**Recumbent exercise bike with moving handlebars**

**Who and why**
- For home users, many of them older or recovering, who want a seat with a backrest and work for arms as well as legs.

**Volume and cost**
- 20,000 a year.
- Factory cost about 180 euros, complete.

**Users and loads**
- Users up to 100 kg.
- Someone getting on may put their whole weight on one pedal.
- Hard pedalling pushes the back into the backrest with 650 N.
- Each hand pushes or pulls with up to 180 N.
- Use: an hour a day for five years, at about 60 pedal turns a minute.

**Training**
- Legs alone, arms alone or both, against the same resistance.
- At 60 turns a minute: 30 W or less at the easiest setting, at least 150 W at the hardest, with six settings or more.
- The resistance must be quiet and have no part that wears out.
- The user can stop at any moment without being driven on.

**Fit to the user**
- Seat reach adjusts by at least 110 mm, from the seat.
- Seat height adjusts by at least 50 mm, without tools.
- The hands' stroke, end to end, adjusts by at least 70 mm.

**Size and handling**
- In use, at any setting: at most 1,400 mm long, 700 mm wide and 1,400 mm high.
- At most 55 kg, and one person can roll it to another room.

**Display**
- Time, speed, distance and pulse, on AA cells. No mains lead.

**Fits and standards**
- Spare pedals with the common 1/2 inch x 20 thread must fit, right-hand on the right and left-hand on the left.
- ISO 20957-1 and -5, home class.
- Dry rooms, 10 to 35 °C, with sweat on whatever is touched.

**Design reasoning**

**What the rider does to the frame**

I start with forces. A 100 kg rider weighs 981 N, on the seat or on one pedal. The push of 650 N runs from pedals to backrest, so it tries to slide the seat back. An hour a day for five years is about 6.6 million pedal turns, so welds have to stay under their fatigue limit.

At 190 W, which gives some room over the 150 W asked, 60 turns a minute means 190 / 6.28 = 30 N m at the pedal axle. That torque sizes the drive.

**Arms and legs on one brake**

Swinging levers are the obvious handlebars. Linked to the pedals, though, both reach their dead points together, twice a turn, and arms alone would stall there. I use two rotating hand cranks on a shaft 784 mm up a mast that leans toward the rider. A belt joins that shaft to the pedal axle, 105 mm pulley to 100 mm, so the hands turn 0.95 times per pedal turn. The price is that the hand cranks turn whenever the pedals do.

A felt brake wears, and a generator with its control spends money that the cost aim doesn't have. I choose magnets that brake an aluminium band by eddy currents, without contact. At these speeds their power grows roughly with speed squared. A wheel on the pedal axle would give 1/39 of what the same wheel gives at 6.25 times the speed, about 5 W instead of 190. So a 250 mm pulley drives a 40 mm one on a separate flywheel.

The flywheel is cast iron, 240 mm across. Its rim, 2.4 kg at 4.5 m/s, stores about 24 J, as much as half a pedal turn takes at 50 W. A roller clutch between its pulley and the wheel lets the rider stop. There it carries 30 / 6.25 = 4.8 N m; on the axle it would carry all 30.

V-ribbed belts are quieter than chain and need no oil. The short belt pulls 30 / 0.125 = 240 N, and five ribs at 250 N tension do that. With arms alone, the long belt must pull 30 N m at 51 mm, about 590 N. It gets six ribs and 350 N, and I estimate slip at 630 N. The pulls of 240 and 590 N are means: a 650 N push on the 140 mm crank asks 728 N of the short belt, which can't pass 500, and two hands at 180 N on 179 mm, the longest setting, ask 1,200 N of the long one. Both need more tension, ribs or pulley size. Idlers on slotted slides set both belts and are then bolted fast.

**Eight clicks from a knob**

Seven ferrite magnets sit on a curved steel carrier that swings 5.5 degrees. At the hardest level they stand at radius 124 and the band at 122.05, a gap of 1.95 mm. The knob has eight notches at 30 degrees. Its 210 degrees wind 3.67 x 5.5 = 20 mm of cable, which pulls the carrier away. A spring pulls the cable taut, and a bolt head stops the carrier short of the band.

**The axle and its bearings**

Both pulleys are one casting, overhung to the left of a single bearing tube, with bearing centres 50 mm apart. Full weight on the left pedal, 155 mm from the centre plane, loads the nearer 6004 bearing with 981 x 207 / 50 = 4.1 kN, against a static rating of 5 kN. Bearings 57 mm to each side would see only 1.8 kN, but need a second support bored in line. The cost aim decides for one tube, bored in one pass after welding, with pressed sintered cups.

The 20 mm axle sees about 280 MPa at the inner end of its keyway, bending and torque together. Mild steel would yield, so it is quenched and tempered 42CrMo4. The forged cranks sit on square tapers.

**Frame**

Stock steel tube in S235 is the cheapest stiff frame. The base is 80 x 40 x 3, in two halves joined by a 73 x 33 x 3 spigot, so the seat upright and the mast are separate weldments. With the seat fully forward and the levelling foot clear of the floor, the front support carries 331 N. At the spigot's bolt holes that gives 331 x 639 = 211 N m over 4,920 mm³, or 43 MPa.

The mast is 30 x 70 x 2.5, braced by a leg and a strut. The walls at those welds are the weak places, so I add two 4 mm stiffeners, one in the mitre of mast and leg and one under the strut. The front feet are also the 90 mm transport wheels: lift the rear and it rolls.

The walls follow from fatigue. With 2 mm in the base and 1.5 in mast and leg, I estimate a 60 MPa stress range at the worst weld against a limit of 66, with rare peaks of 67 when the arms work too. A weld that holds a rider needs a factor of 1.35, so peaks may reach 66 / 1.35 = 49 MPa, and the tube there must be 67 / 49 = 1.4 times as strong in bending. Base, mast and leg all get thicker walls: 3 mm takes the base from 6,360 to 8,980 mm³, and 2.5 mm takes mast and leg from 4,880 to 7,750. The peaks fall to 67 x 6,360 / 8,980 = 47 MPa, for 3.4 kg more steel.

**A seat that moves two ways**

One sloping rail would be simpler, but it ties reach to height. I separate them. A 65 mm square post has four heights, 20 mm apart, held by a spring pin. With the rider 170 mm ahead of it, the post sees about 20 MPa.

On top, an 80 x 40 tube slides through a guide. A pin there would give steps and have to find its hole under the rider, so a lever turns a cam that jams a rubber-lined pad against the slide. I estimate 1.6 kN of clamping; holding 650 N then needs a total friction coefficient of 0.41. Spacers stop the slide after 129 mm.

**Hand cranks**

Each is a 30 x 6 bar of S355 with a slot for 44 mm of travel, clamped by a knob. The radius runs from 135 to 179 mm. At the bar's oval opening, 180 N at the grip, pulling along the bar, gives 15 N m over 96 mm³, or 157 MPa.

**Making 20,000 a year**

- Tubes are sawn, bent, drilled and welded, and most are powder coated. Flat parts are stamped in one thickness with rounded corners.
- The large pulleys are die-cast aluminium with draft, and their ribs are turned; the 40 mm one is turned from steel bar. The flywheel is sand cast, with stock where it is turned.
- Crank brackets, cam and bearing cups are sintered, with outlines that follow the press.
- Covers and meter shells are moulded ABS with draft and even walls. The column is two aluminium extrusions, which need no long mould.
- Bearings, belts, clutch, magnets, fasteners, display glass and pulse sensors are bought. Covers and meter shells share one tapping screw. The base's 3 mm wall is too thick for such screws, so the four that hold the covers there are M4, in flow-drilled collars that are tapped. The hole for the pulse lead is step-drilled, which leaves 2 mm of wall for its grommet.

**Order of assembly**

Weld, bore and coat the frames, then bolt them together and fit stabilizers and caps. Press in cups and bearings, fit axle and pulley, and loop on the belts. Then come magnet carrier, flywheel, column, top cover and knob, then hand shaft and idlers. Side covers, meter, cranks and pedals follow, and the seat goes on last.

**Against the brief**

- 100 kg on the seat: the spigot holds, 43 MPa against a yield of 235. The HDPE cap that guides the post is nearest its limit; I estimate creep from 1,150 N of lasting load, so at 981 N it is to be tested.
- Whole weight on one pedal: axle and bearing hold, the axle at 280 MPa against a yield of 750. I estimate at most 167 MPa in the frame, even at 1,110 N, against 235. The spindle's 981 x 53 / 216 = 241 MPa needs hardened steel, not specified yet. The PP pedal body is to be tested.
- Backrest push of 650 N: the seat loop doesn't yield, at 110 MPa of 235, but its rear cross plate's weld sees the same, and 49 allows only 290 N in every turn: it needs a stronger tube or a brace. The slide lock is to be tested, as its friction is assumed.
- 180 N a hand: bar (157 MPa of 355) and mast (360 x 784 / 7,750 = 36 of 235) don't yield; fatigue at the bar's opening and pin weld has to be worked out. The knob's hold on the bar is to be tested.
- Five years' use: to be tested. The rare peaks at the worst weld of base and mast come to 47 MPa by estimate, and 49 are allowed, so little is in hand.
- Resistance: eight settings, met. About 21 to 190 W is an estimate, to be tested. The brake has no rubbing part. Noise is to be tested.
- Arms or legs alone: open until both belts hold the peaks; to be tested at the top level, where the long belt has little in hand.
- Stopping at will: met by the clutch.
- Seat reach 129 mm for 110 and height 60 mm for 50: met. The height range is modest.
- Hand stroke, 269 to 357 mm: met, 88 mm of change for 70.
- Size: met, within 1,400 x 700 x 1,400, at about 1,270 x 623 x 1,273 mm with seat back and hand cranks out.
- Mass 52 kg of 55: met, though heavy. It rolls on the front wheels; the lift at the rear is to be tested.
- Pedal threads: met, 1/2 inch x 20. Display: glass, keys, sensors and two AA cells are drawn; the circuit and software aren't in the model yet.
- ISO 20957: to be tested.
- Dry rooms and sweat: to be tested; the steel that hands touch is coated or stainless, and the grips are foam.
- 180 euros: not costed. Stock tube, the hand-set brake, the single bearing tube and the one-piece double pulley serve it.

Two smaller matters: the knob's detent ball may wear notches in ABS, and a free pedal hangs strap down. The brief allows no part of the resistance to wear out, so the knob is acetal, with a cap that snaps in under a lip, as glue hardly holds there; the notches' wear is to be tested. A foot can slip off an upturned pedal. I estimate that strap and tread make it top-heavy by 12 N mm, so a 5 mm steel plate of 117 g is screwed on 24.5 mm under each spindle and pulls the other way with 28 N mm.

design.py (build123d, millimetres) builds the pieces and their assembly, and ends with product, the parts list, where each made piece names the folder of its shop programs. Its other words: bodies: what moves as one, the first standing still; joins: how the copies of a body hold; joints: a tree, each at 0 in the pose drawn; stops: copies that meet at the end of a range; couples: gears, screws, belts and cables; followers: pushed along until they touch; springs: their two ends; cables: drawn only; order: each copy with the way it comes from, and how far; show: about six seconds of the product at work; comes_out: pulls right out; along: threaded on before the wire is fixed; seat: steadied by a rider; in_place: wound, tied or threaded where it sits; carries: the load of its use; yearly: how many are made in a year; spec: the ratings, loads, sizes and flows of such a product. Part 1 of 4:

FILE: design.py
from collections import namedtuple
from math import cos, hypot, radians, sin, tan

from build123d import *


# Base
TUBE_WALL, THIN_WALL, BASE_WALL, MAST_WALL, TUBE_CORNER = 2, 1.5, 3, 2.5, 4
RAIL_W, RAIL_H, RAIL_Z = 80, 40, 55
RAIL_TOP, RAIL_UNDER = RAIL_Z + RAIL_H / 2, RAIL_Z - RAIL_H / 2
JOINT_X, JOINT_BOLTS = 420, [(16, -20), (16, 20), (65, 0)]  # the bolts lie ahead of the joint
SPIGOT_W, SPIGOT_H, SPIGOT_REACH = 73, 33, 80
STABILIZER_D, STABILIZER_BOLT_Y, REAR_HALF, FRONT_HALF = 76, 75, 296, 300
FRONT_X, WHEEL_D, WHEEL_W, WHEEL_RIBS = 1075, 90, 50, 36
SADDLE_T, SADDLE_W, SADDLE_ARC = 3, 180, (-55, 85)
SADDLE_R = STABILIZER_D / 2 + SADDLE_T
CAP_LONG, CAP_PLAY, FOOT_R = 52, 0.3, 67
BARB, BARB_AT, CAP_HOLE, POST_HOLE, GUIDE_HOLE = 0.6, 15, 8, 6, 12  # caps and bushes snap into holes near the tubes' ends
CAP_SCREW = 22  # a screw from below holds each stand cap
SOCKET_X = 234
LEVELLER_X, FOOT_T, WELD_NUTS = 300, 4, {6: (11, 5, 6), 8: (14, 6.5, 8)}
GROMMET = (130, 20)  # where the pulse lead leaves the main tube

# Mast and column
AXLE_X, AXLE_Z, MAST_LEAN, MAST_RUN = 976, 332, 20.5, 784
MAST_W, MAST_H, MAST_Y, KNEE, LEG_SLOPE = 30, 70, -15, 60, 58
STIFFENER_T, STIFFENER_LONG, STIFFENER_W = 4, 84, 36  # one in the mitre of mast and leg, one under the strut
SLOPE, SLOPE_HEIGHT = 22.5, 235  # the housing's top, from the flywheel's centre
STRUT, STRUT_X, STRUT_HEIGHT, STRUT_R = 25, 515, 184, 75
COLUMN_LEAN, COLUMN_ENDS, COLUMN_SCREWS, COLUMN_INSIDE = 18.5, (-568, -28), (-545, -66), 35
COLUMN_NOTCH, BRACE_T, BRACE_W, BRACE_LEG = 55, 4, 20, 24  # the notch lets the upper pulley in, under the meter
COLUMN_HALF = [(73, 0, 0), (73, 11, 0), (71.5, 12, 0), (68, 30, 4), (0, 48, 230)]
COLUMN_ROOM = [(70.5, 0, 0), (70.5, 9.5, 0), (69.1, 10.7, 0), (65.9, 28, 1.5), (11, 38.3, 0), (9, COLUMN_INSIDE, 0)]

# Drive
SHAFT_D, SQUARE, SQUARE_LONG, AXLE_HALF, HAND_HALF = 20, 14, 28, 62, 76
TAPER, TAPER_FROM, TAPER_END, RUN_OUT, STUD_D, STUD_PITCH, STUD_END = 2, 3, 22, 5, 10, 1.25, 36  # the pedal axle's ends, from AXLE_HALF
BOSS_D, BOSS_WALL, BOSS_BORE, BOSS_LEFT, AXLE_BOSS, HEAD_BOSS = 50, 2.5, 46, 4, 62, 40
CUP_T, CUP_GRIP, CUP_SEAT_GRIP, CUP_BORE, CUP_LEAD = 2, 0.03, 0.01, 36, 0.5
BEARING_6004, BEARING_6001, BEARING_62300, CLUTCH = (20, 42, 12, 27), (12, 28, 8, 17.1), (10, 35, 17, 17.5), (20, 32, 30)
SEAT_GRIP = 0.02  # bearing seats are N7
CLIP_T, CLIP_SLOT, CLIP_GROOVE, END_PLAY = 1.2, 1.3, 19, 0.3
KEY, KEY_DEPTH, KEY_ROOM, KEY_FROM, AXLE_KEY, HAND_KEY = 6, 3.5, 2.8, 8, 45, 25
LARGE_D, SMALL_D, UPPER_D, WHEEL_PULLEY_D, HUB_D, HUB_WALL, AXLE_HUB, HAND_HUB = 250, 100, 105, 40, 31, 6, 48, 32
LONG_RIBS, SHORT_RIBS, RIB_PITCH, RIB_DEPTH, RIB_FLOOR, RIB_ANGLE, BELT_T = 6, 5, 2.34, 2, 0.5, 40, 2  # belt section PJ
LONG_BELT_Y, SHORT_BELT_Y, PULLEY_FACE, PULLEY_RIM = 15.5, 32, BOSS_LEFT + 2, 16
PULLEY_WEB = SHORT_BELT_Y - PULLEY_FACE - PULLEY_RIM / 2
FLY_X, FLY_Z, FLY_D, FLY_W, FLY_HUB_D, FLY_BORE, FLY_STEP, FLY_END, FLY_HALF, BAND_T = 711, 208, 240, 36, 46, 24, 18, 36, 39, 2
FLY_RIM, FLY_WEB, BAND_R, BAND_GAP, BAND_SCREWS = 107, 8, FLY_D / 2 + 0.05 + BAND_T, 0.2, (-4, 4)
WHEEL_SHAFT_D, WHEEL_PULLEY_BORE, FLY_SHAFT_HALF, PLATE_T, PLATE_BOLTS = 15, 16, 58, 4, (-46, 24)
IDLER_T, IDLER_W, IDLER_OFFSET, IDLER_SLOT, ROLLER_GAP = 6, 30, 23, (46, 127, 9), 3.5  # the slot lies beside the roller: from, to, width
LONG_ROLLER, LONG_BOLTS, SHORT_ROLLER, SHORT_BOLTS = 290, (230, 195), (60, 14), (-52, -87)  # set for belts of 1915 at 350 N and 1105 at 250 N
CARRIER_R, CARRIER_T, CARRIER_W, CARRIER_ARC, CARRIER_TAB = 134, 5, 28, (-19, 103), 52
MAGNET_T, MAGNET_ARC, MAGNET_AT, PIVOT_ANGLE, PIVOT_D = 10, 14, range(4, 95, 15), -15, 12  # north and south poles face the band in turn
STOP_X, SHEATH_X, CABLE_X, CARRIER_SWING, REED_X = -56, -78, -87, 5.5, 170
SPEED_MAGNET_D, SPEED_MAGNET_T = 10, 2

# Covers, from the pedal axle
WALL, DRAFT, UPPER_HALF, LOWER_HALF, DISC_R, DISC_CROWN = 3, 2, 65, 79, 165, 19
UPPER_OUTLINE = [(-531, -294, 14), (-24, -294, 25), (-4, -192, 20), (24, 200, 14), (2, 240.9, 14), (-472, 44.6, 60)]
LOWER_OUTLINE = [(-535, -296, 14), (-187, -296, 60), (-86, -224, 200), (74, -197, 190), (184, -117, 190), (214, 18, 220),
                 (166, 166, 14), (94, 210, 300), (14, 238, 14), (-216, 134, 700), (-410, -36, 700), (-516, -186, 14)]
COVER_SCREWS, COVER_NOSE = [(-4, 205), (143, 144), (-36, -232), (-375, 63)], 12
LUG_SCREWS = {COVER_SCREWS[0]: 180 + MAST_LEAN, COVER_SCREWS[2]: 90 + LEG_SLOPE}  # these pass through lugs that point to the mast and the leg
RAIL_SCREWS, COVER_PADS = [(-203, -272), (-407, -272)], [(-451, -182), (-491, -268)]
VENTS = [((-61, -274), (-31, -267)), ((-49, -261), (-28, -256)), ((-37, -248), (-25, -245)), ((-24, -234), (-22.5, -233.5))]
TOP_OUTLINE, TOP_X = [(-268, -47.5, 46), (88, -47.5, 20), (88, 47.5, 20), (-268, 47.5, 46)], 280
COLLAR_ROWS = [(3, -122, 86, 46, 44, 19), (16, -98, 84, 45.2, 34, 19), (42, -75, 81.5, 44, 20, 19)]  # height, rear, front, half width, corner radii
KNOB_X, KNOB_D, KNOB_H, PLINTH, PLINTH_H, LEVELS, LEVEL_STEP = -211, 72, 30, 58, 14, 8, 30
DETENT_R, DETENT_AT, DETENT_BALL, DETENT_STROKE, STOP_R, STOP_W = 22, 45, 6, 2, 28.5, 8
DRUM_D, DRUM_SQUARE, KNOB_LIFT, CABLE_D, CABLE_DROP, TOP_SCREW_X = 10, (7, 8), 0.3, 1, 7, -226
KNOB_SEAT = 1.4  # the knob's cap lies this deep, under the lip that it snaps past
DRUM_FLANGE, DRUM_GROOVE, NIPPLE_D, NIPPLE_R, NIPPLE_AT = 13, 2, 4, 9, -30

# Cranks and pedals
CRANK_R, CRANK_ANGLE, CRANK_HUB, CRANK_EYE, CRANK_ARM, CRANK_PARTING, DISC_SCREW_R = 140, -39, 24, 32, 16, 10, 103
DISC_SLEEVE, DISC_FLANGE = (5.5, 7, 3), (10, 1)  # a steel sleeve takes the screw's preload off the plastic
PEDAL_THREAD, PEDAL_PITCH = 12.7, 1.27  # 1/2 inch, 20 threads an inch
PEDAL_OUTLINE = [(-46, 13, 30), (46, 13, 30), (72, 110, 32), (-72, 110, 32)]
PEDAL_TOP, PEDAL_BORE = 11, [(6.65, 8.5), (5.15, 96)]
WEIGHT_T, WEIGHT_TOP, WEIGHT_Y, WEIGHT_SCREWS = 5, -22, 55, (-20, 20)  # a plate under the spindle keeps the tread up
STRAP_T, STRAP_W, STRAP_TAIL, STRAP_Y, STRAP_RISE, STRAP_DROP, STRAP_SLOTS = 3, 50, 32, (12.5, 110.5), 14, (18, 62), (9, 5, 25)
STRAP_HOLES = [(0, 19.2, 19.2, 9.5)], [(-12 * k, 4, 18, 1.5) for k in range(5)]  # place, height, width, corner
HAND_ANGLE, BRACKET_H, BAR_T, BAR_W, BAR_TAIL, BAR_SLOT = 23, 29, 6, 30, 74, 44
BRACKET_D, BRACKET_NECK, BRACKET_PLATE, BRACKET_LIPS, BRACKET_SQUARE = 28, 23, (42, 38.4, 3), 34, SQUARE + 0.1
LIP_LEAN, LIP_FLOOR, BRACKET_SCREW_Z = 15, 0.5, 11
BAR_FLAT, BAR_KINK, BAR_SLANT, BAR_END, BAR_BEND_R, BAR_OVAL = 31, 25, 58, 41, 9, (42, 14)
PIN_D, PIN_LONG, SLEEVE_D, SLEEVE_LONG, GRIP_D, GRIP_LONG = 12, 138, 25, 130, 33, 116

# Meter: x to the rider's right, y up its face, z toward the rider
METER_TILT, METER_WALL, FACE, METER_PLATE_Z, BACK_DEEP, BELLY_DEEP = 55, 2.5, 69, 32, 42, 72
METER_ROWS = [(0, 80, -116, 197, 62), (30, 77.5, -108, 191, 58), (52, 75, -94, 185, 50), (64, 72.5, -78, 180, 38), (FACE, 70, -66, 176, 28)]  # height, half width, foot, top, corner
PANEL = [(-64, -46, 8), (0, -68, 150), (64, -46, 8), (51, 49, 6), (0, 75, 95), (-51, 49, 6)]
LENS = [(-53, 52, 2), (0, 79, 98), (53, 52, 2), (57, 163, 54), (-57, 163, 54)]
LCD_Y, LCD, WINDOW, KEY_Y, KEY_OVAL, BUZZER = 108, (86, 46), (80, 40), 6, (35, 24), (45, 70)
KEY_SKIN, KEY_TRAVEL, SWITCH_H, GUARD_Y = 1.5, 0.25, 5, -80
KEY_Z = FACE + 13 - METER_WALL
BOARD_Z, BOARD_T, BOARD = 58, 1.6, (100, -26, 146)
BOARD_SCREWS = [(side * x, y) for side in (-1, 1) for x, y in ((44, -19), (44, 34), (28, 140))]
SWITCHES = [(0, KEY_Y), *[(x, KEY_Y + y) for x in (-19, 19) for y in (-10, 10)]]
BOARD_PLUGS = [(-BOARD[0] / 2, 48), (-BOARD[0] / 2, 62), (BOARD[0] / 2, 48)]  # battery, speed and pulse
SHELL_SCREWS, SHELL_JOINT, FRAME_T = [(x, y) for x in (-58, 58) for y in (-52, 112)], 38, 4
METER_SCREWS, BATTERY_Y, BATTERY_DEEP, HOLDER_X, DOOR_SCREW_X = (0, 48), 138, 16, -1.3, 38
LOCK_WASHER, DOOR_INSERT, DOOR_T = (6.8, 11.8, 1.6), (3, 4, 6), 2  # bore, outside, length; the washer is drawn pressed flat
DOOR, LCD_PINS, LCD_PITCH, LCD_PIN_Y, LCD_TAPE = (88, 42, 8), 14, 2.54, -24.27, (76, 30, 1.6)

# Seat, from the foot of its upright
SEAT_X, SEAT_TILT, UPRIGHT, UPRIGHT_H, POST, POST_FOOT = 208, 2, 75, 309, 65, 60
PIN_Z, HEIGHTS, HEIGHT_STEP, PIN_TRAVEL = 252, 4, 20, 8
LIMIT_Z, OVERRUN, LINER_DEEP, LINER_PLAY, BUSH_PLAY = 150, 1, 20, 0.4, 0.6
POST_RANGE = [-OVERRUN, (HEIGHTS - 1) * HEIGHT_STEP + OVERRUN]
POST_SLOT = (LIMIT_Z - POST_RANGE[1] + 0.5, LIMIT_Z - POST_RANGE[0] - 0.5, 7)  # from, to, width
SLIDE_Z, SLIDE_ENDS, GUIDE_W, GUIDE_H, GUIDE_WALL, GUIDE_ENDS, FLANGE = 361, (-163, 211), 90, 50, 3, (-36, 130), 4
SPACER, SPACERS, SPACER_BOLTS, SUPPORT_W, SUPPORT_H = (25, 72, 12), (-140, 188), (-28, 28), 75, 25
SUPPORT_Z = SLIDE_Z + RAIL_H / 2 + SPACER[2] + SUPPORT_H / 2
LEVER_X, LEVER_D, LEVER_RISE, LEVER_SWING, LEVER_FOAM = 88, 12, 15, 90, 25
CAM_W, CAM_SHUT, CAM_OPEN, CAM_BACK, CAM_CORNER, CAM_SCREWS = 40, 18, 14, 12, 12, (-10, 10)  # the corner between the two flats goes 0.3 over centre
PAD_T, PAD_LONG, PAD_W, PAD_CORNER, PAD_PLAY = 4, 30, 72, 5, 0.6  # the upper lock pad lies in a window of the guide
LINING_T, LINING_SQUEEZE, CUSHION_T, CUSHION_SQUEEZE = 3, 0.2, 8, 1.5  # rubber on the upper pad grips the slide; between the pads it is the spring
PAD_Z = SLIDE_Z - RAIL_H / 2 + LINING_SQUEEZE - LINING_T - PAD_T
LOWER_PAD_Z = PAD_Z - CUSHION_T + CUSHION_SQUEEZE - PAD_T
LEVER_Z = LOWER_PAD_Z - CAM_SHUT
GUIDE_Z = SLIDE_Z - BUSH_PLAY / 2  # the cam lifts the slide against the top of its bushes
LOOP_D, LOOP_WALL, LOOP_Y, LOOP_FRONT, LOOP_CORNER, LOOP_BEND, LOOP_R, LOOP_RISE = 25, 3, 52, 150, -91, 76, 50, 396
CROSS_PLATES, CROSS_T, STUD_Y, SEAT_BOLT_Y, BACK_BOLTS = (-5, 125), 6, 25, 80, (205, 355)
HANDRAIL_D, HANDRAIL_UP, HANDRAIL_BOLT_Y, HANDRAIL_FOAM, FOAM_FROM, FOAM_STRETCH = 32, 57, 77, 38, 105, 1.03
HANDRAIL_HALF, SENSOR_BACK = [(147, 0, 40, 64), (75, 0, 39, 64), (135,)], 68
CRADLE_T, CRADLE_W, CRADLE_FLAT, CRADLE_LIP, CRADLE_WRAP, LEAD_Y = 5, 196, 22, 6, 150, -90
PLY, VINYL, SEAT_CENTRE, BACK_CENTRE = 12, 1, 82, 356
SEAT_HALF, SEAT_PAD = [(144, 52, 70), (62, 122, 90), (48, 198, 50), (-132, 190, 80)], (68, 32)  # outline; height, edge
BACK_HALF, BACK_PAD = [(204, 0, 240), (178, 104, 80), (-66, 187, 150), (-215, 138, 50)], (55, 22)

# Paths of bent stock: feed, turn, bend, radius; the last feed stands alone
STRUT_CORNER = (STRUT_X - FLY_X + STRUT_HEIGHT * sin(radians(SLOPE))) / cos(radians(SLOPE))
STRUT_TANGENT = STRUT_R * tan(radians(45 - SLOPE / 2))
LOOP_TANGENT = LOOP_R * tan(radians(LOOP_BEND / 2))
LOOP_PATH = [(LOOP_FRONT - LOOP_CORNER - LOOP_TANGENT, 0, LOOP_BEND, LOOP_R), (LOOP_RISE - LOOP_TANGENT, 90, 180, LOOP_Y),
             (LOOP_RISE - LOOP_TANGENT, -90, LOOP_BEND, LOOP_R), (LOOP_FRONT - LOOP_CORNER - LOOP_TANGENT,)]
LEVER_LEFT, LEVER_PATH, LEVER_BARE = 54, [(255, 0, 90, 30), (62,)], 95
CRADLE_PATH, CRADLE_HEADING = [(CRADLE_LIP, 180, CRADLE_WRAP, HANDRAIL_D / 2), (CRADLE_FLAT,)], 180 - LOOP_BEND + CRADLE_WRAP
GRIP_PATH = [(HANDRAIL_HALF[0][0] - FOAM_FROM, *HANDRAIL_HALF[0][1:]), *HANDRAIL_HALF[1:]]
LEVER_FOAM_PATH = [(LEVER_PATH[0][0] - LEVER_BARE, *LEVER_PATH[0][1:]), LEVER_PATH[1]]

LOW = (Align.CENTER, Align.CENTER, Align.MIN)
HIGH = (Align.CENTER, Align.CENTER, Align.MAX)
RIGHT, LEFT, DOWN, FORE, AFT = Rot(90, 0, 0), Rot(-90, 0, 0), Rot(180, 0, 0), Rot(0, 90, 0), Rot(0, -90, 0)
Bore = namedtuple("Bore", "at along d depth tap countersink", defaults=(None, None))
Stock = namedtuple("Stock", "w h wall start end bevels bores", defaults=((0, 0), ()))
Plate = namedtuple("Plate", "t outline holes slots", defaults=((),))
Bent = namedtuple("Bent", "d wall start heading toward path bores", defaults=((),))


def at(x, z, y=0, lean=0):
    """A place in the side view; its x axis rises by lean."""
    return Pos(x, y, z) * Rot(0, -lean, 0)


def polar(r, angle):
    return r * cos(radians(angle)), r * sin(radians(angle))


def within(frame, place):
    """Where the origin of place lies in frame."""
    return (frame.inverse() * place).position


def mirrored(half):
    return [*half, *[(x, -y, r) for x, y, r in reversed(half) if y]]


def route(bent):
    """The centre line of bent stock, and the frame at its end."""
    point, heading, toward, edges = Vector(bent.start), Vector(bent.heading), Vector(bent.toward), []
    for feed, *bend in bent.path:
        edges.append(Edge.make_line(point, point := point + heading * feed))
        if bend:
            turn, angle, radius = bend
            toward = toward.rotate(Axis((0, 0, 0), heading), turn)
            centre, spin = point + toward * radius, Axis((0, 0, 0), heading.cross(toward))
            edges.append(Edge.make_three_point_arc(*[centre - toward.rotate(spin, angle * k / 2) * radius for k in range(3)]))
            heading, toward = heading.rotate(spin, angle), toward.rotate(spin, angle)
            point = centre - toward * radius
    return Wire(edges), Plane(point, x_dir=toward, z_dir=heading).location


# Frames of the product
AXLE = at(AXLE_X, AXLE_Z)
MAST = at(AXLE_X, AXLE_Z, lean=90 + MAST_LEAN)
HAND = Pos((MAST * Pos(MAST_RUN, 0, 0)).position)
COLUMN = HAND * at(0, 0, lean=90 + COLUMN_LEAN)
METER = HAND * at(0, 0, lean=METER_TILT) * Rot(0, 0, -90)
LEG = Pos((MAST * Pos(-KNEE, MAST_Y, 0)).position) * at(0, 0, lean=LEG_SLOPE)
LEG_LONG = (LEG.position.Z - RAIL_TOP - FOOT_T) / sin(radians(LEG_SLOPE))
FLY, BRAKE = at(FLY_X, FLY_Z), at(FLY_X, FLY_Z, MAST_Y, SLOPE)
TOP = BRAKE * Pos(TOP_X, -MAST_Y, SLOPE_HEIGHT)
SEAT = at(SEAT_X, RAIL_TOP, lean=SEAT_TILT)
BACK = SEAT * at(LOOP_CORNER, SUPPORT_Z, lean=180 - LOOP_BEND)
HANDRAIL = SEAT * Pos(within(SEAT, BACK * Pos(HANDRAIL_UP, 0, -LOOP_D / 2 - CRADLE_T - HANDRAIL_D / 2)))
PIVOT = polar(CARRIER_R + CARRIER_T + PIVOT_D / 2, PIVOT_ANGLE)
STRUT_END = within(BRAKE, MAST * Pos(0, 0, MAST_H / 2))
STRUT_FRONT = STRUT_END.X + (STRUT_HEIGHT - STRUT / 2 - STRUT_END.Z) * tan(radians(SLOPE - MAST_LEAN))
BAR_RISE = BAR_SLANT * sin(radians(BAR_KINK)) + (2 * BAR_BEND_R + BAR_T) * (1 - cos(radians(BAR_KINK)))
BAR_REACH = BAR_FLAT + BAR_SLANT * cos(radians(BAR_KINK)) + (2 * BAR_BEND_R + BAR_T) * sin(radians(BAR_KINK)) + BAR_END


def down(x, y, top, d, depth):
    return Bore((x, y, top), (0, 0, -1), d, depth)


def up(x, y, under, d, depth):
    return Bore((x, y, under), (0, 0, 1), d, depth)


def across(x, z, side, d, depth):
    return Bore((x, side, z), (0, -1 if side > 0 else 1, 0), d, depth)


def both(x, h, d):
    """A hole through the top and the bottom wall of a tube h high."""
    return down(x, 0, h / 2, d, h + d)


# Sawn stock lies along x; h is None for round stock, wall is None for bar
MITRE = (90 + MAST_LEAN - LEG_SLOPE) / 2
MITRE_GAP = STIFFENER_T / 2 / cos(radians(MITRE))
CROWN = METER_TILT - MAST_LEAN
MAIN_TUBE = Stock(RAIL_W, RAIL_H, BASE_WALL, 0, FRONT_X - JOINT_X - 26, bores=[
    *[down(x, y, RAIL_H / 2, 9, RAIL_H + 4) for x, y in JOINT_BOLTS], *[down(x, y, RAIL_H / 2, 16, 8) for x, y in JOINT_BOLTS[:2]],
    *[across(FLY_X + x - JOINT_X, 0, RAIL_W / 2, 14, RAIL_W + 6) for x in PLATE_BOLTS],
    down(*GROMMET, RAIL_H / 2, 12, 8)._replace(tap=(16, BASE_WALL - TUBE_WALL))])  # a plain step, which leaves the grommet a thinner wall
RAIL_TAPS = [across(AXLE_X + x - JOINT_X, AXLE_Z + z - RAIL_Z, side * RAIL_W / 2, 3.3, 8)._replace(tap=(4, 6)) for x, z in RAIL_SCREWS for side in (-1, 1)]

REAR_TUBE = Stock(RAIL_W, RAIL_H, BASE_WALL, 33, JOINT_X, bores=[up(LEVELLER_X, 0, -RAIL_H / 2, 9, 7), across(SOCKET_X, 0, -RAIL_W / 2, 8, 6), down(SEAT_X, 0, RAIL_H / 2, 6, 5)])
SPIGOT = Stock(SPIGOT_W, SPIGOT_H, BASE_WALL, -SPIGOT_REACH, SPIGOT_REACH, bores=[down(x, y, SPIGOT_H / 2, 9, SPIGOT_H + 4) for x, y in JOINT_BOLTS])
STABILIZER_BORES = [down(side * STABILIZER_BOLT_Y, 0, STABILIZER_D / 2, 8.5, STABILIZER_D + 4) for side in (-1, 1)]
REAR_STABILIZER = Stock(STABILIZER_D, None, THIN_WALL, -REAR_HALF, REAR_HALF, bores=[*STABILIZER_BORES, *[across(side * (REAR_HALF - CAP_LONG + CAP_SCREW), 0, STABILIZER_D / 2, 3.3, 5) for side in (-1, 1)]])
FRONT_STABILIZER = Stock(STABILIZER_D, None, THIN_WALL, -FRONT_HALF, FRONT_HALF, bores=[*STABILIZER_BORES, *[both(side * (FRONT_HALF - BARB_AT), STABILIZER_D, CAP_HOLE) for side in (-1, 1)]])
BRACE_SPOT, SPACER_SPOT = (within(MAST, COLUMN * Pos(x, 0, 0)) for x in COLUMN_SCREWS)

MAST_TUBE = Stock(MAST_W, MAST_H, MAST_WALL, MITRE_GAP - KNEE, MAST_RUN + METER_PLATE_Z / cos(radians(CROWN)), (MITRE, -CROWN), [
    *[across(x, 0, MAST_W / 2, BOSS_D, MAST_W + 2) for x in (0, MAST_RUN)],
    across(BRACE_SPOT.X, BRACE_SPOT.Z, -MAST_W / 2, 8, 6), across(SPACER_SPOT.X, SPACER_SPOT.Z, MAST_W / 2, 12.1, MAST_W + 6)])
LEG_TUBE = Stock(MAST_W, MAST_H, MAST_WALL, -LEG_LONG, -MITRE_GAP, (LEG_SLOPE - 90, -MITRE), [across(REED_X - LEG_LONG, 0, MAST_W / 2, 8.1, MAST_W + 4)])
COLUMN_SPACER = Stock(12, None, None, -COLUMN_INSIDE, COLUMN_INSIDE, bores=[Bore((side * COLUMN_INSIDE, 0, 0), (-side, 0, 0), 4.2, 15, (5, 11)) for side in (-1, 1)])
AXLE_TUBE, HEAD_TUBE = (Stock(BOSS_D, None, BOSS_WALL, CUP_T, boss - CUP_T) for boss in (AXLE_BOSS, HEAD_BOSS))
IDLER_Y = [y + BEARING_62300[2] / 2 + ROLLER_GAP for y in (LONG_BELT_Y, SHORT_BELT_Y)]
IDLER_POST = Stock(16, None, None, MAST_Y + STRUT / 2 - IDLER_Y[0], 0, bores=[Bore((0, 0, 0), (-1, 0, 0), 6.8, 24, (8, 18))])
SEAT_UPRIGHT = Stock(UPRIGHT, UPRIGHT, TUBE_WALL, 0, UPRIGHT_H, (SEAT_TILT, 0), [down(PIN_Z, 0, UPRIGHT / 2, 12, 7), both(UPRIGHT_H - BARB_AT, UPRIGHT, POST_HOLE), up(LIMIT_Z, 0, -UPRIGHT / 2, 6.6, 6)])
SEAT_POST = Stock(POST, POST, TUBE_WALL, POST_FOOT, GUIDE_Z - GUIDE_H / 2, bores=[both(POST_FOOT + BARB_AT, POST, POST_HOLE), *[down(PIN_Z - k * HEIGHT_STEP, 0, POST / 2, 10.5, 7) for k in range(HEIGHTS)]])
GUIDE_TUBE = Stock(GUIDE_W, GUIDE_H, GUIDE_WALL, *GUIDE_ENDS, bores=[both(GUIDE_ENDS[0] + BARB_AT, GUIDE_H, GUIDE_HOLE), both(GUIDE_ENDS[1] - BARB_AT, GUIDE_H, GUIDE_HOLE)])
SLIDE_TUBE = Stock(RAIL_W, RAIL_H, TUBE_WALL, *SLIDE_ENDS, bores=[bore for x in SPACERS for y in SPACER_BOLTS for bore in (down(x, y, RAIL_H / 2, 9, 7), up(x, y, -RAIL_H / 2, 14, 8))])
SUPPORT_TUBE = Stock(SUPPORT_W, SUPPORT_H, TUBE_WALL, *SLIDE_ENDS)
SLIDE_SPACER = Stock(*SPACER[1:], None, -SPACER[0] / 2, SPACER[0] / 2, bores=[Bore((0, y, SPACER[2] / 2), (0, 0, -1), 6.8, SPACER[2] + 8, (8, SPACER[2] + 3)) for y in SPACER_BOLTS])
KNOB_BOSS = Stock(26, None, None, 0, 18, bores=[Bore((18, 0, 0), (-1, 0, 0), 14.5, 28, (16, 22, 1.5))])
PIVOT_TUBE = Stock(PIVOT_D, None, 1.8, 0.3 - MAST_W / 2, MAST_W / 2 - 0.3)
GRIP_SLEEVE = Stock(SLEEVE_D, None, 3, 0, SLEEVE_LONG)
GRIP_FOAM = Stock(GRIP_D, None, (GRIP_D - SLEEVE_D / FOAM_STRETCH) / 2, 0, GRIP_LONG)
UPRIGHT_SECTION = [*COLUMN_HALF, *[(-x, *rest) for x, *rest in COLUMN_HALF[-2::-1]], *[(-x, *rest) for x, *rest in COLUMN_ROOM], *COLUMN_ROOM[::-1]]
UPRIGHT_BORES = [Bore((x, 0, 40.1), (0, 0, -1), 5.5, 9, countersink=11.4) for x in COLUMN_SCREWS]

# Bent stock; the foam tubes are cut straight and take their bends as they are pushed on
STRUT_TUBE = Bent((STRUT, STRUT), TUBE_WALL, (STRUT_FRONT, 0, STRUT_HEIGHT), (-1, 0, 0), (0, 0, -1),
                  [(STRUT_FRONT - STRUT_CORNER - STRUT_TANGENT, 0, 90 - SLOPE, STRUT_R), ((BRAKE * Pos(STRUT_CORNER, 0, STRUT_HEIGHT)).position.Z - RAIL_TOP - STIFFENER_T - STRUT_TANGENT,)],
                  [*[down(x, 0, STRUT_HEIGHT + STRUT / 2, d, deep) for x, d, deep in ((STOP_X, 6.6, STRUT + 3), (SHEATH_X, 5, 5), (TOP_X + TOP_SCREW_X, 3.3, 5))],
                   up(SHEATH_X, 0, STRUT_HEIGHT - STRUT / 2, 14, 8)])
SEAT_LOOP = Bent(LOOP_D, LOOP_WALL, (LOOP_FRONT - LOOP_CORNER, -LOOP_Y, 0), (-1, 0, 0), (0, 0, 1), LOOP_PATH,
                 [Bore(tuple(within(SEAT * at(LOOP_CORNER, SUPPORT_Z), BACK * Pos(x, y, LOOP_D / 2))), (sin(radians(LOOP_BEND)), 0, cos(radians(LOOP_BEND))), 8.5, LOOP_D + 4) for x in BACK_BOLTS for y in (-LOOP_Y, LOOP_Y)])
HANDRAIL_END = route(Bent(0, 0, (0, 0, 0), (0, -1, 0), (1, 0, 0), HANDRAIL_HALF))[1]
SENSOR, SENSOR_LEAD = HANDRAIL_END * Pos(0, 0, -SENSOR_BACK), HANDRAIL_END * Pos(0, 0, -SENSOR_BACK - 14)
HANDRAIL_TUBE = Bent(HANDRAIL_D, TUBE_WALL, tuple(HANDRAIL_END.position), tuple(-HANDRAIL_END.z_axis.direction), tuple(HANDRAIL_END.x_axis.direction),
                     [(*HANDRAIL_HALF[2], *HANDRAIL_HALF[1][1:]), (HANDRAIL_HALF[1][0], *HANDRAIL_HALF[0][1:]), (2 * HANDRAIL_HALF[0][0], *HANDRAIL_HALF[0][1:]), *HANDRAIL_HALF[1:]],
                     [*[down(0, side * HANDRAIL_BOLT_Y, HANDRAIL_D / 2, 8.5, HANDRAIL_D + 4) for side in (-1, 1)], up(0, LEAD_Y, -HANDRAIL_D / 2, 6, 6),
                      *[down(place.position.X, side * place.position.Y, HANDRAIL_D / 2, 4, 5) for place in (SENSOR, SENSOR_LEAD) for side in (-1, 1)],
                      *[up(SENSOR.position.X, side * SENSOR.position.Y, -HANDRAIL_D / 2, 8, 6) for side in (-1, 1)]])
HANDRAIL_GRIP = Bent(HANDRAIL_FOAM, (HANDRAIL_FOAM - HANDRAIL_D / FOAM_STRETCH) / 2, (0, -FOAM_FROM, 0), (0, -1, 0), (1, 0, 0), GRIP_PATH,
                     [down(place.position.X, place.position.Y, HANDRAIL_FOAM / 2, d, HANDRAIL_FOAM + 4) for place, d in ((SENSOR, 10), (SENSOR_LEAD, 4))])
LEVER_UP = Vector(sin(radians(LEVER_RISE)), 0, cos(radians(LEVER_RISE)))
LEVER_ROD = Bent(LEVER_D, None, (0, LEVER_LEFT, 0), (0, -1, 0), (1, 0, 0), LEVER_PATH, [Bore(tuple(Vector(0, y) - LEVER_UP * LEVER_D / 2), tuple(LEVER_UP), 4.2, 5) for y in CAM_SCREWS])
LEVER_GRIP = Bent(LEVER_FOAM, (LEVER_FOAM - LEVER_D / FOAM_STRETCH) / 2, (0, LEVER_LEFT - LEVER_BARE, 0), (0, -1, 0), (1, 0, 0), LEVER_FOAM_PATH)


def strip(start, end, w, corner=0):
    """The outline of a strip along x, with round ends or corners."""
    return [(x, y, corner or w / 2 - 0.5) for x, y in ((start, -w / 2), (end, -w / 2), (end, w / 2), (start, w / 2))]


# Flat stampings
IDLER_HOLES = [(SHORT_ROLLER[0] - IDLER_OFFSET, z) for z in SHORT_BOLTS]
FOOT_PLATE = Plate(FOOT_T, strip(-55, 55, RAIL_W - 4, 6), [])
STIFFENER = Plate(STIFFENER_T, strip(-STIFFENER_LONG / 2, STIFFENER_LONG / 2, STIFFENER_W, TUBE_CORNER), [])
LOCK_PAD, LOCK_LINING, LOCK_CUSHION = (Plate(t, strip(-PAD_LONG / 2, PAD_LONG / 2, PAD_W, PAD_CORNER), []) for t in (PAD_T, LINING_T, CUSHION_T))
KNOB_CAP = Plate(0.8, strip(-21.8, 21.8, 43.6, 21.7), [])
WHEEL_PLATE = Plate(PLATE_T, [(-62, RAIL_UNDER + 6 - FLY_Z, 6), (40, RAIL_UNDER + 6 - FLY_Z, 6), (52, -100, 20), (52, -32, 10), (14, 20, 14), (-16, 20, 14)],
                    [(0, 0, 12.2), (-6, -90, 56), *[(x, RAIL_Z - FLY_Z, 9) for x in PLATE_BOLTS], *[(*spot, 9) for spot in IDLER_HOLES]])
IDLER_SLIDE = Plate(IDLER_T, [(x, y + side * IDLER_W / 2, 14) for x, y, side in ((-15, 0, -1), (15, 0, -1), (40, IDLER_OFFSET, -1), (IDLER_SLOT[1] + 15, IDLER_OFFSET, -1), (IDLER_SLOT[1] + 15, IDLER_OFFSET, 1), (-15, IDLER_OFFSET, 1))],
                    [(0, 0, 10.2)], [(IDLER_OFFSET, *IDLER_SLOT)])
CARRIER_LUG = Plate(3, strip(-12, round(within(LEG, BRAKE * at(*PIVOT)).Z), 24), [(0, 0, 8.3)])  # it laps on the leg as far as the middle
COVER_LUG = Plate(3, strip(-10, 58, 20), [(0, 0, 4.5)])
PEDAL_WEIGHT = Plate(WEIGHT_T, strip(-35, 35, 44, 8), [(x, 0, 4.5) for x in WEIGHT_SCREWS])
LEVER_LUG = Plate(4, [(-15, -15, 14.5), (63, -15, 2), (63, 15, 2), (-15, 15, 14.5)], [(0, 0, LEVER_D + 0.3)])
CROSS_PLATE = Plate(CROSS_T, strip(-100, 100, 40), [(side * y, 0, d) for side in (-1, 1) for y, d in ((STUD_Y, 9.5), (SEAT_BOLT_Y, 9))])
METER_PLATE = Plate(SHELL_JOINT - METER_PLATE_Z, [(-15, -24, 3), (15, -24, 3), (15, 68, 3), (-15, 68, 3)], [])
METER_FRAME = Plate(FRAME_T, [(x, y, 8) for x, y in ((-67, -61), (67, -61), (67, -43), (30, -43), (30, 103), (67, 103), (67, 121), (-67, 121), (-67, 103), (0, 103), (0, -43), (-67, -43))],
                    [*[(*spot, 4.5) for spot in SHELL_SCREWS], *[(-MAST_Y, y, 6.6) for y in METER_SCREWS]])
METER_TAPS = [Bore((0, y, 0), (0, 0, 1), 5, 12, (6, 9)) for y in METER_SCREWS]
LENS_SHEET = Plate(1, LENS, [(*BUZZER, 7)])
SADDLE_BORES = [Bore((SADDLE_R, 0, side * STABILIZER_BOLT_Y), (-1, 0, 0), 9, SADDLE_T + 4) for side in (-1, 1)]
CRADLE_BORES = [up(0, y, -HANDRAIL_D / 2 - CRADLE_T, d, CRADLE_T + 5) for y, d in ((-HANDRAIL_BOLT_Y, 8.5), (HANDRAIL_BOLT_Y, 8.5), (LEAD_Y, 6))]
BAND_BORES = [Bore((*polar(BAND_R, angle), 0), (*polar(-1, angle), 0), 3.4, 5, countersink=6.9) for angle in BAND_SCREWS]
RIM_BORES = [Bore((*polar(FLY_D / 2, angle), 0), (*polar(-1, angle), 0), 2.5, 10, (3, 7.5)) for angle in BAND_SCREWS]
BRACE_BORES = [Bore((BRACE_SPOT.Z, side * COLUMN_INSIDE, 0), (0, -side, 0), 4.2, 10, (5, 7)) for side in (-1, 1)]
CAM_BORES = [Bore((0, -CAM_BACK, z), (0, 1, 0), 5, 12, (6, 9)) for z in CAM_SCREWS]
BRACKET_BORES = [Bore((*polar(BRACKET_D / 2, angle), BRACKET_SCREW_Z), (*polar(-1, angle), 0), 5, 13, (6, 10)) for angle in (0, -90)]
CRANK_BORES = [down(0, 0, CRANK_HUB, SQUARE, CRANK_HUB + 6), *[Bore((side * DISC_SCREW_R, 0, CRANK_ARM), (0, 0, -1), 4.2, CRANK_ARM + 2, (5, CRANK_ARM - 1)) for side in (-1, 1)],
               Bore((CRANK_R, 0, CRANK_EYE), (0, 0, -1), 11.5, CRANK_EYE + 6, (PEDAL_THREAD, CRANK_EYE + 1, PEDAL_PITCH))]


# Shapes that many pieces share
def outline(points, inset=0):
    """A face from corners (x, y) or (x, y, radius)."""
    edges, ends = [], []
    for before, corner, after in zip([points[-1], *points], points, [*points[1:], points[0]]):
        p, r = Vector(corner[:2]), corner[2] if len(corner) > 2 else 0
        u, v = (Vector(before[:2]) - p).normalized(), (Vector(after[:2]) - p).normalized()
        half = radians(u.get_angle(v)) / 2
        ends.append((p + u * (r / tan(half)), p + (u + v) * (r / 2 / tan(half) / (1 + sin(half))), p + v * (r / tan(half))))
    for arc, following in zip(ends, [*ends[1:], ends[0]]):
        if (arc[0] - arc[2]).length > 1e-6:
            edges.append(Edge.make_three_point_arc(*arc))
        edges.append(Edge.make_line(arc[2], following[0]))
    face = Face(Wire(edges).offset_2d(-inset, Kind.INTERSECTION) if inset else Wire(edges))
    return face if face.normal_at().Z > 0 else -face


def rectangle(w, h, r):
    return [(-w / 2, -h / 2, r), (w / 2, -h / 2, r), (w / 2, h / 2, r), (-w / 2, h / 2, r)]


def pad(points, height, lean=1, edge=0, inset=0, base=0):
    """An outline raised from base to height with draft and a round top edge; inset gives the room inside a wall."""
    with BuildPart() as body:
        with BuildSketch(Plane.XY.offset(base)):
            add(outline(points, inset))
        extrude(amount=height - inset - base)
        if lean:
            draft(body.faces().filter_by(Plane.XY, reverse=True), Plane.XY.offset(base), lean)
        if edge > inset:
            fillet(body.faces().sort_by(Axis.Z)[-1].edges(), edge - inset)
    return body.part


def turned(profile):
    """A solid of revolution about z, from corners (r, z) or (r, z, radius)."""
    with BuildPart() as body:
        with BuildSketch(Plane.XZ):
            add(outline(profile))
        revolve(axis=Axis.Z)
    return body.part


def ring(bore, d, start, end):
    return turned([(bore / 2, start), (d / 2, start), (d / 2, end), (bore / 2, end)])


def peg_of(d, start, end, lean=0.7):
    """A round post that is d across at start and widens toward end."""
    return turned([(0, start), (d / 2, start), (d / 2 + abs(end - start) * tan(radians(lean)), end), (0, end)])


def drilled(blank, bores):
    with BuildPart() as piece:
        add(blank)
        for bore in bores:
            r, point = bore.d / 2, 0.3 * bore.d * (bore.d <= 25)
            wide = bore.tap[0] / 2 if bore.tap else r
            mouth = [(bore.countersink / 2 + 2, -2), (wide, bore.countersink / 2 - wide)] if bore.countersink else [(wide, -2)]
            tap = [(wide, bore.tap[1]), (r, bore.tap[1])] if bore.tap else []
            add(Plane(bore.at, z_dir=bore.along) * turned([(0, -2), *mouth, *tap, (r, bore.depth - point), (0, bore.depth)]), mode=Mode.SUBTRACT)
    return piece.part

def section(w, h, wall):
    with BuildSketch() as sketch:
        for inset, mode in ((0, Mode.ADD), (wall, Mode.SUBTRACT))[:2 if wall else 1]:
            if not h:
                Circle(w / 2 - inset, mode=mode)
            elif wall:
                RectangleRounded(w - 2 * inset, h - 2 * inset, TUBE_CORNER - inset, mode=mode)
            else:
                Rectangle(w, h)
    return sketch.sketch


def sawn(stock):
    with BuildPart() as length:
        with BuildSketch(Plane.YZ.offset(stock.start - 60)):
            add(section(stock.w, stock.h, stock.wall))
        extrude(amount=stock.end - stock.start + 120)
        for x, bevel, keep in zip((stock.start, stock.end), stock.bevels, (Keep.TOP, Keep.BOTTOM)):
            split(bisect_by=Plane((x, 0, 0), z_dir=(1, 0, -tan(radians(bevel)))), keep=keep)
    return drilled(length.part, stock.bores)


def bent(stock):
    with BuildPart() as length:
        with BuildSketch(Plane(stock.start, x_dir=stock.toward, z_dir=stock.heading)):
            add(section(*(stock.d if isinstance(stock.d, tuple) else (stock.d, None)), stock.wall))
        sweep(path=route(stock)[0])
    return drilled(length.part, stock.bores)


def stamped(plate):
    with BuildPart() as piece:
        with BuildSketch():
            add(outline(plate.outline))
            for x, y, d in plate.holes:
                with Locations((x, y)):
                    Circle(d / 2, mode=Mode.SUBTRACT)
            for y, start, end, w in plate.slots:
                SlotCenterPoint(((start + end) / 2, y), (start, y), w, mode=Mode.SUBTRACT)
        extrude(amount=plate.t)
    return piece.part


def folded(start, heading, path, t, w):
    """A strip w wide along z: the path is its right-hand face, and a bend's radius is that face's."""
    way = polar(1, heading)
    with BuildPart() as piece:
        with BuildSketch(Plane((*start, 0), x_dir=(-way[1], way[0], 0), z_dir=(*way, 0))):
            Rectangle(t, w, align=(Align.MIN, Align.CENTER))
        sweep(path=route(Bent(0, 0, (*start, 0), (*way, 0), (-way[1], way[0], 0), path))[0])
    return piece.part


def squared(tube, spots, top):
    """Square holes in a tube's top wall, for carriage bolts."""
    with BuildPart() as piece:
        add(tube)
        with Locations([(*spot, top) for spot in spots]):
            Box(8.5, 8.5, 10, mode=Mode.SUBTRACT)
    return piece.part


def well(mouth, floor, nose=0, hole=4.5):
    """A sunk screw seat that reaches from a cover's outside down to floor: its body and its hole. With a nose, the screw cuts into it."""
    body = peg_of(13, floor + nose, mouth) + (peg_of(9, floor, floor + nose + 1) if nose else None)
    return body, peg_of(9, floor + nose + 2.5, mouth + 12) + ring(0, 3.3 if nose else hole, floor - 1, floor + nose + 3)

def barb(hole):
    """Stands out along x from a wall at x = 0, to snap into a hole; its ramp faces +z."""
    with BuildPart() as catch:
        with BuildSketch(Plane.YZ.offset(-1)):
            Circle(hole / 2 - 0.2)
        extrude(amount=1 + BARB)
        split(bisect_by=Plane((BARB, 0, hole / 2 - 3), z_dir=(cos(radians(20)), 0, sin(radians(20)))), keep=Keep.BOTTOM)
    return catch.part


# Frame
def make_main_tube():
    with BuildPart() as tube:
        add(sawn(MAIN_TUBE))
        for bore in RAIL_TAPS:
            add(Plane(bore.at, z_dir=bore.along) * ring(0, 6.5, 1, BASE_WALL + 2))  # flow drilling raises a collar inside, for more thread
        with Locations(at(FRONT_X - JOINT_X, WHEEL_D / 2 - RAIL_Z) * RIGHT):
            Cylinder(SADDLE_R, 2 * RAIL_W, mode=Mode.SUBTRACT)  # coped to the saddle
    return drilled(tube.part, RAIL_TAPS)


def make_rear_tube():
    with BuildPart() as tube:
        add(sawn(REAR_TUBE))
        Cylinder(SADDLE_R, 2 * RAIL_W, rotation=(90, 0, 0), mode=Mode.SUBTRACT)
    return tube.part


def make_saddle():
    with BuildPart() as saddle:
        with BuildSketch(Plane.XZ.rotated((0, 0, SADDLE_ARC[0]))):
            with Locations((SADDLE_R - SADDLE_T / 2, 0)):
                Rectangle(SADDLE_T, SADDLE_W)
        revolve(axis=Axis.Z, revolution_arc=SADDLE_ARC[1] - SADDLE_ARC[0])
    return drilled(saddle.part, SADDLE_BORES)


def make_rear_stabilizer():
    return squared(sawn(REAR_STABILIZER), [bore.at[:2] for bore in STABILIZER_BORES], STABILIZER_D / 2)


def make_front_stabilizer():
    return squared(sawn(FRONT_STABILIZER), [bore.at[:2] for bore in STABILIZER_BORES], STABILIZER_D / 2)


def make_spigot():
    return sawn(SPIGOT)


def make_mast():
    return sawn(MAST_TUBE)


def make_leg():
    return sawn(LEG_TUBE)


def make_foot_plate():
    return stamped(FOOT_PLATE)


def make_stiffener():
    """Keeps the thin walls from bending at the welds: in the mitre it holds the section square, under the strut it reaches the main tube's sides."""
    return stamped(STIFFENER)


def make_strut():
    return bent(STRUT_TUBE)


def make_column_spacer():
    return sawn(COLUMN_SPACER)


BRACE_START = (MAST_H / 2 - BRACE_T - BRACE_LEG, -COLUMN_INSIDE)
BRACE_PATH = [(BRACE_LEG, 0, 90, 2 * BRACE_T), (2 * COLUMN_INSIDE - 4 * BRACE_T, 0, 90, 2 * BRACE_T), (BRACE_LEG,)]


def make_column_brace():
    """Takes the uprights' lower screws; it reaches round the long belt."""
    return drilled(folded(BRACE_START, 0, BRACE_PATH, BRACE_T, BRACE_W), BRACE_BORES)


def make_meter_plate():
    return drilled(stamped(METER_PLATE), METER_TAPS)


def make_cover_lug():
    return stamped(COVER_LUG)


def bored(tube):
    """One bore for both bearing cups, cut in one pass after welding."""
    with BuildPart() as boss:
        add(sawn(tube))
        Cylinder(BOSS_BORE / 2, tube.end, rotation=(0, 90, 0), align=LOW, mode=Mode.SUBTRACT)
    return boss.part


def make_axle_boss():
    return bored(AXLE_TUBE)


def make_head_boss():
    return bored(HEAD_TUBE)


CUP_D, CUP_SEAT = BOSS_BORE + CUP_GRIP, BEARING_6004[1] - CUP_SEAT_GRIP  # the thin cup closes as it is pressed in, and that makes its seat about N7


def cup_blank(stock=0):
    """Stock is left on the skirt and in the seat; each has a lead-in."""
    r, seat, deep, end = CUP_D / 2, CUP_SEAT / 2, BEARING_6004[2], -BEARING_6004[2] - CUP_T
    return turned([(seat + 0.6, 0), (BOSS_D / 2, 0), (BOSS_D / 2, -CUP_T), (r + stock, -CUP_T), (r + stock, end + CUP_LEAD), (r - 0.25, end + CUP_LEAD), (r - 0.6, end),
                   (CUP_BORE / 2, end), (CUP_BORE / 2, -deep), (seat - stock, -deep), (seat - stock, -CUP_LEAD), (seat + 0.25, -CUP_LEAD)])


def make_bearing_cup():
    """Seats a 6004 bearing, and is pressed into the end of a boss."""
    return cup_blank()


def make_upright():
    with BuildPart() as upright:
        with BuildSketch(Plane.YZ.offset(COLUMN_ENDS[0])):
            add(outline(UPRIGHT_SECTION))
        extrude(amount=COLUMN_ENDS[1] - COLUMN_ENDS[0])
        Cylinder(COLUMN_NOTCH, 100, mode=Mode.SUBTRACT)
    return drilled(upright.part, UPRIGHT_BORES)


def foot_cone(inset):
    """The half cone under a stand cap, or the room in it."""
    floor = inset - RAIL_Z
    with BuildPart() as cone:
        with Locations(LEFT):
            add(turned([(0, floor), (FOOT_R - 2.6 * inset, floor), (FOOT_R - 2.6 * inset, floor + 2.5 - inset / 2), (34 - inset, 19 - RAIL_Z - inset / 2), (24 - inset, 30 - RAIL_Z), (0, 30 - RAIL_Z)]))
        split(bisect_by=Plane.XY)
        with Locations(Pos(0, floor, 0) * Rot(-0.7, 0, 0)):
            Box(200, 20, 200, align=(Align.CENTER, Align.MAX, Align.CENTER), mode=Mode.SUBTRACT)  # draft of the sole
    return cone.part


CAP_SEAT = Pos(0, -STABILIZER_D / 2 - WALL, CAP_SCREW) * RIGHT


def cap_well():
    return CAP_SEAT * (peg_of(9, 0, 60) + ring(0, 4.5, -WALL - 0.5, 0))


def make_stand_cap():
    r = STABILIZER_D / 2
    with BuildPart() as cap:
        add(foot_cone(0))
        rib = Pos(0, -r - 10, FOOT_R - 5) * DOWN * pad(rectangle(3, 24, 0), FOOT_R - 4, 0.6)
        add(foot_cone(WALL) - peg_of(2 * r + 8.1, 0, CAP_LONG) - rib, mode=Mode.SUBTRACT)
        add(turned([(0, 0), (r + 4, 0), (r + 3.3, CAP_LONG + WALL, 2), (0, CAP_LONG + WALL)]))
        with Locations((0, CAP_PLAY)):  # the tube lies on the floor of the bore
            add(peg_of(STABILIZER_D + 2 * CAP_PLAY, CAP_LONG, 0, 0.6), mode=Mode.SUBTRACT)
        add(cap_well(), mode=Mode.SUBTRACT)
    return cap.part


def make_end_cap():
    """Snaps into the front tube; its neck and flange keep the wheel on."""
    r = STABILIZER_D / 2 - THIN_WALL
    with BuildPart() as cap:
        add(turned([(r - 2.65, -24), (r - 0.36, -24), (r, 3), (41, 3), (41, 6, 1), (0, 6), (0, 3), (r - 3, 3)]))
        with PolarLocations(r, 2):
            add(Pos(0, 0, -BARB_AT) * DOWN * barb(CAP_HOLE))
            with Locations((0, -5.8), (0, 5.8)):
                add(pad(rectangle(12, 2.6, 0), -1, base=-25), mode=Mode.SUBTRACT)  # slits make a tongue of each barb
    return cap.part


def make_transport_wheel():
    r = STABILIZER_D / 2
    with BuildPart() as wheel:
        for z, rim, rib in ((0, WHEEL_D / 2 - 2.4, 2.4), (WHEEL_W, WHEEL_D / 2 - 3, 1.8)):
            with BuildSketch(Plane.XY.offset(z)):
                Circle(rim)
                with PolarLocations(rim, WHEEL_RIBS):
                    Circle(rib)
        loft()
        add(turned([(0, 0), (r + 0.85, 0), (r + 0.3, WHEEL_W - 2.4), (r - 1.1, WHEEL_W - 2.4), (r - 1.1, WHEEL_W), (0, WHEEL_W)]), mode=Mode.SUBTRACT)
        add(pad(rectangle(STABILIZER_D - 0.2, CAP_HOLE + 1, 1), WHEEL_W + 1, base=WHEEL_W - 3), mode=Mode.SUBTRACT)  # lets the end cap's barbs through the lip
    return wheel.part


# Drive
def shaft_grooves(boss, hub):
    """Where the circlip grooves begin, along the shaft toward the left."""
    return BOSS_LEFT - boss - CLIP_SLOT, PULLEY_FACE + hub + END_PLAY


SHAFT_BORES = [Bore((0, 0, side * (HAND_HALF + SQUARE_LONG)), (0, 0, -side), 6.8, 20, (8, 15), 9) for side in (-1, 1)]


def taper_half(z):
    """Half the width of the square taper, z out from AXLE_HALF."""
    return SQUARE / 2 + (TAPER_END - z) * tan(radians(TAPER))


def shaft(blank, boss, hub, key):
    with BuildPart() as bar:
        add(blank)
        for z in shaft_grooves(boss, hub):
            add(ring(CLIP_GROOVE, SHAFT_D + 2, z, z + CLIP_SLOT), mode=Mode.SUBTRACT)
        with BuildSketch(Plane.YZ.offset(SHAFT_D / 2 - KEY_DEPTH)):
            with Locations((0, KEY_FROM + key / 2)):
                SlotOverall(key, KEY, rotation=90)
        extrude(amount=KEY, mode=Mode.SUBTRACT)
    return bar.part


def make_pedal_axle():
    """Each end is a square taper with a stud, whose nut draws the crank tight."""
    half = [(0, STUD_END), (STUD_D / 2 - 1, STUD_END), (STUD_D / 2, STUD_END - 1), (STUD_D / 2, TAPER_END), (SHAFT_D / 2, TAPER_END)]
    root = TAPER_FROM - RUN_OUT
    with BuildPart() as flat:
        with BuildSketch(Plane.XZ):
            add(outline([(taper_half(root), root, RUN_OUT), (SHAFT_D, root), (SHAFT_D, STUD_END), (taper_half(STUD_END), STUD_END)]))
        extrude(amount=SHAFT_D, both=True)
    with BuildPart() as axle:
        add(turned([*[(r, AXLE_HALF + z) for r, z in half], *[(r, -AXLE_HALF - z) for r, z in reversed(half)]]))
        with Locations(Pos(0, 0, AXLE_HALF), DOWN * Pos(0, 0, AXLE_HALF)):
            with PolarLocations(0, 4):
                add(flat.part, mode=Mode.SUBTRACT)
    return shaft(axle.part, AXLE_BOSS, AXLE_HUB, AXLE_KEY)


def make_hand_shaft():
    with BuildPart() as bar:
        Cylinder(SHAFT_D / 2, 2 * HAND_HALF)
        Box(SQUARE, SQUARE, 2 * (HAND_HALF + SQUARE_LONG))
    return drilled(shaft(bar.part, HEAD_BOSS, HAND_HUB, HAND_KEY), SHAFT_BORES)


def rib_grooves(middle, ribs=SHORT_RIBS):
    return [middle + (k - (ribs - 1) / 2) * RIB_PITCH for k in range(ribs)]


def grooved(blank, d, middle, ribs=SHORT_RIBS):
    """V-grooves for a PJ belt."""
    half = RIB_FLOOR / 2 + (RIB_DEPTH + 0.1) * tan(radians(RIB_ANGLE / 2))
    with BuildPart() as pulley:
        add(blank)
        for z in rib_grooves(middle, ribs):
            add(turned([(d / 2 + 0.1, z - half), (d / 2 + 0.1, z + half), (d / 2 - RIB_DEPTH, z + RIB_FLOOR / 2), (d / 2 - RIB_DEPTH, z - RIB_FLOOR / 2)]), mode=Mode.SUBTRACT)
    return pulley.part


def magnet_pocket():
    """The speed magnet lies flush in the large pulley's web, as it passes beside the long belt."""
    return SPEED_MAGNET * peg_of(SPEED_MAGNET_D + 0.2, SPEED_MAGNET_T, 0, 3)
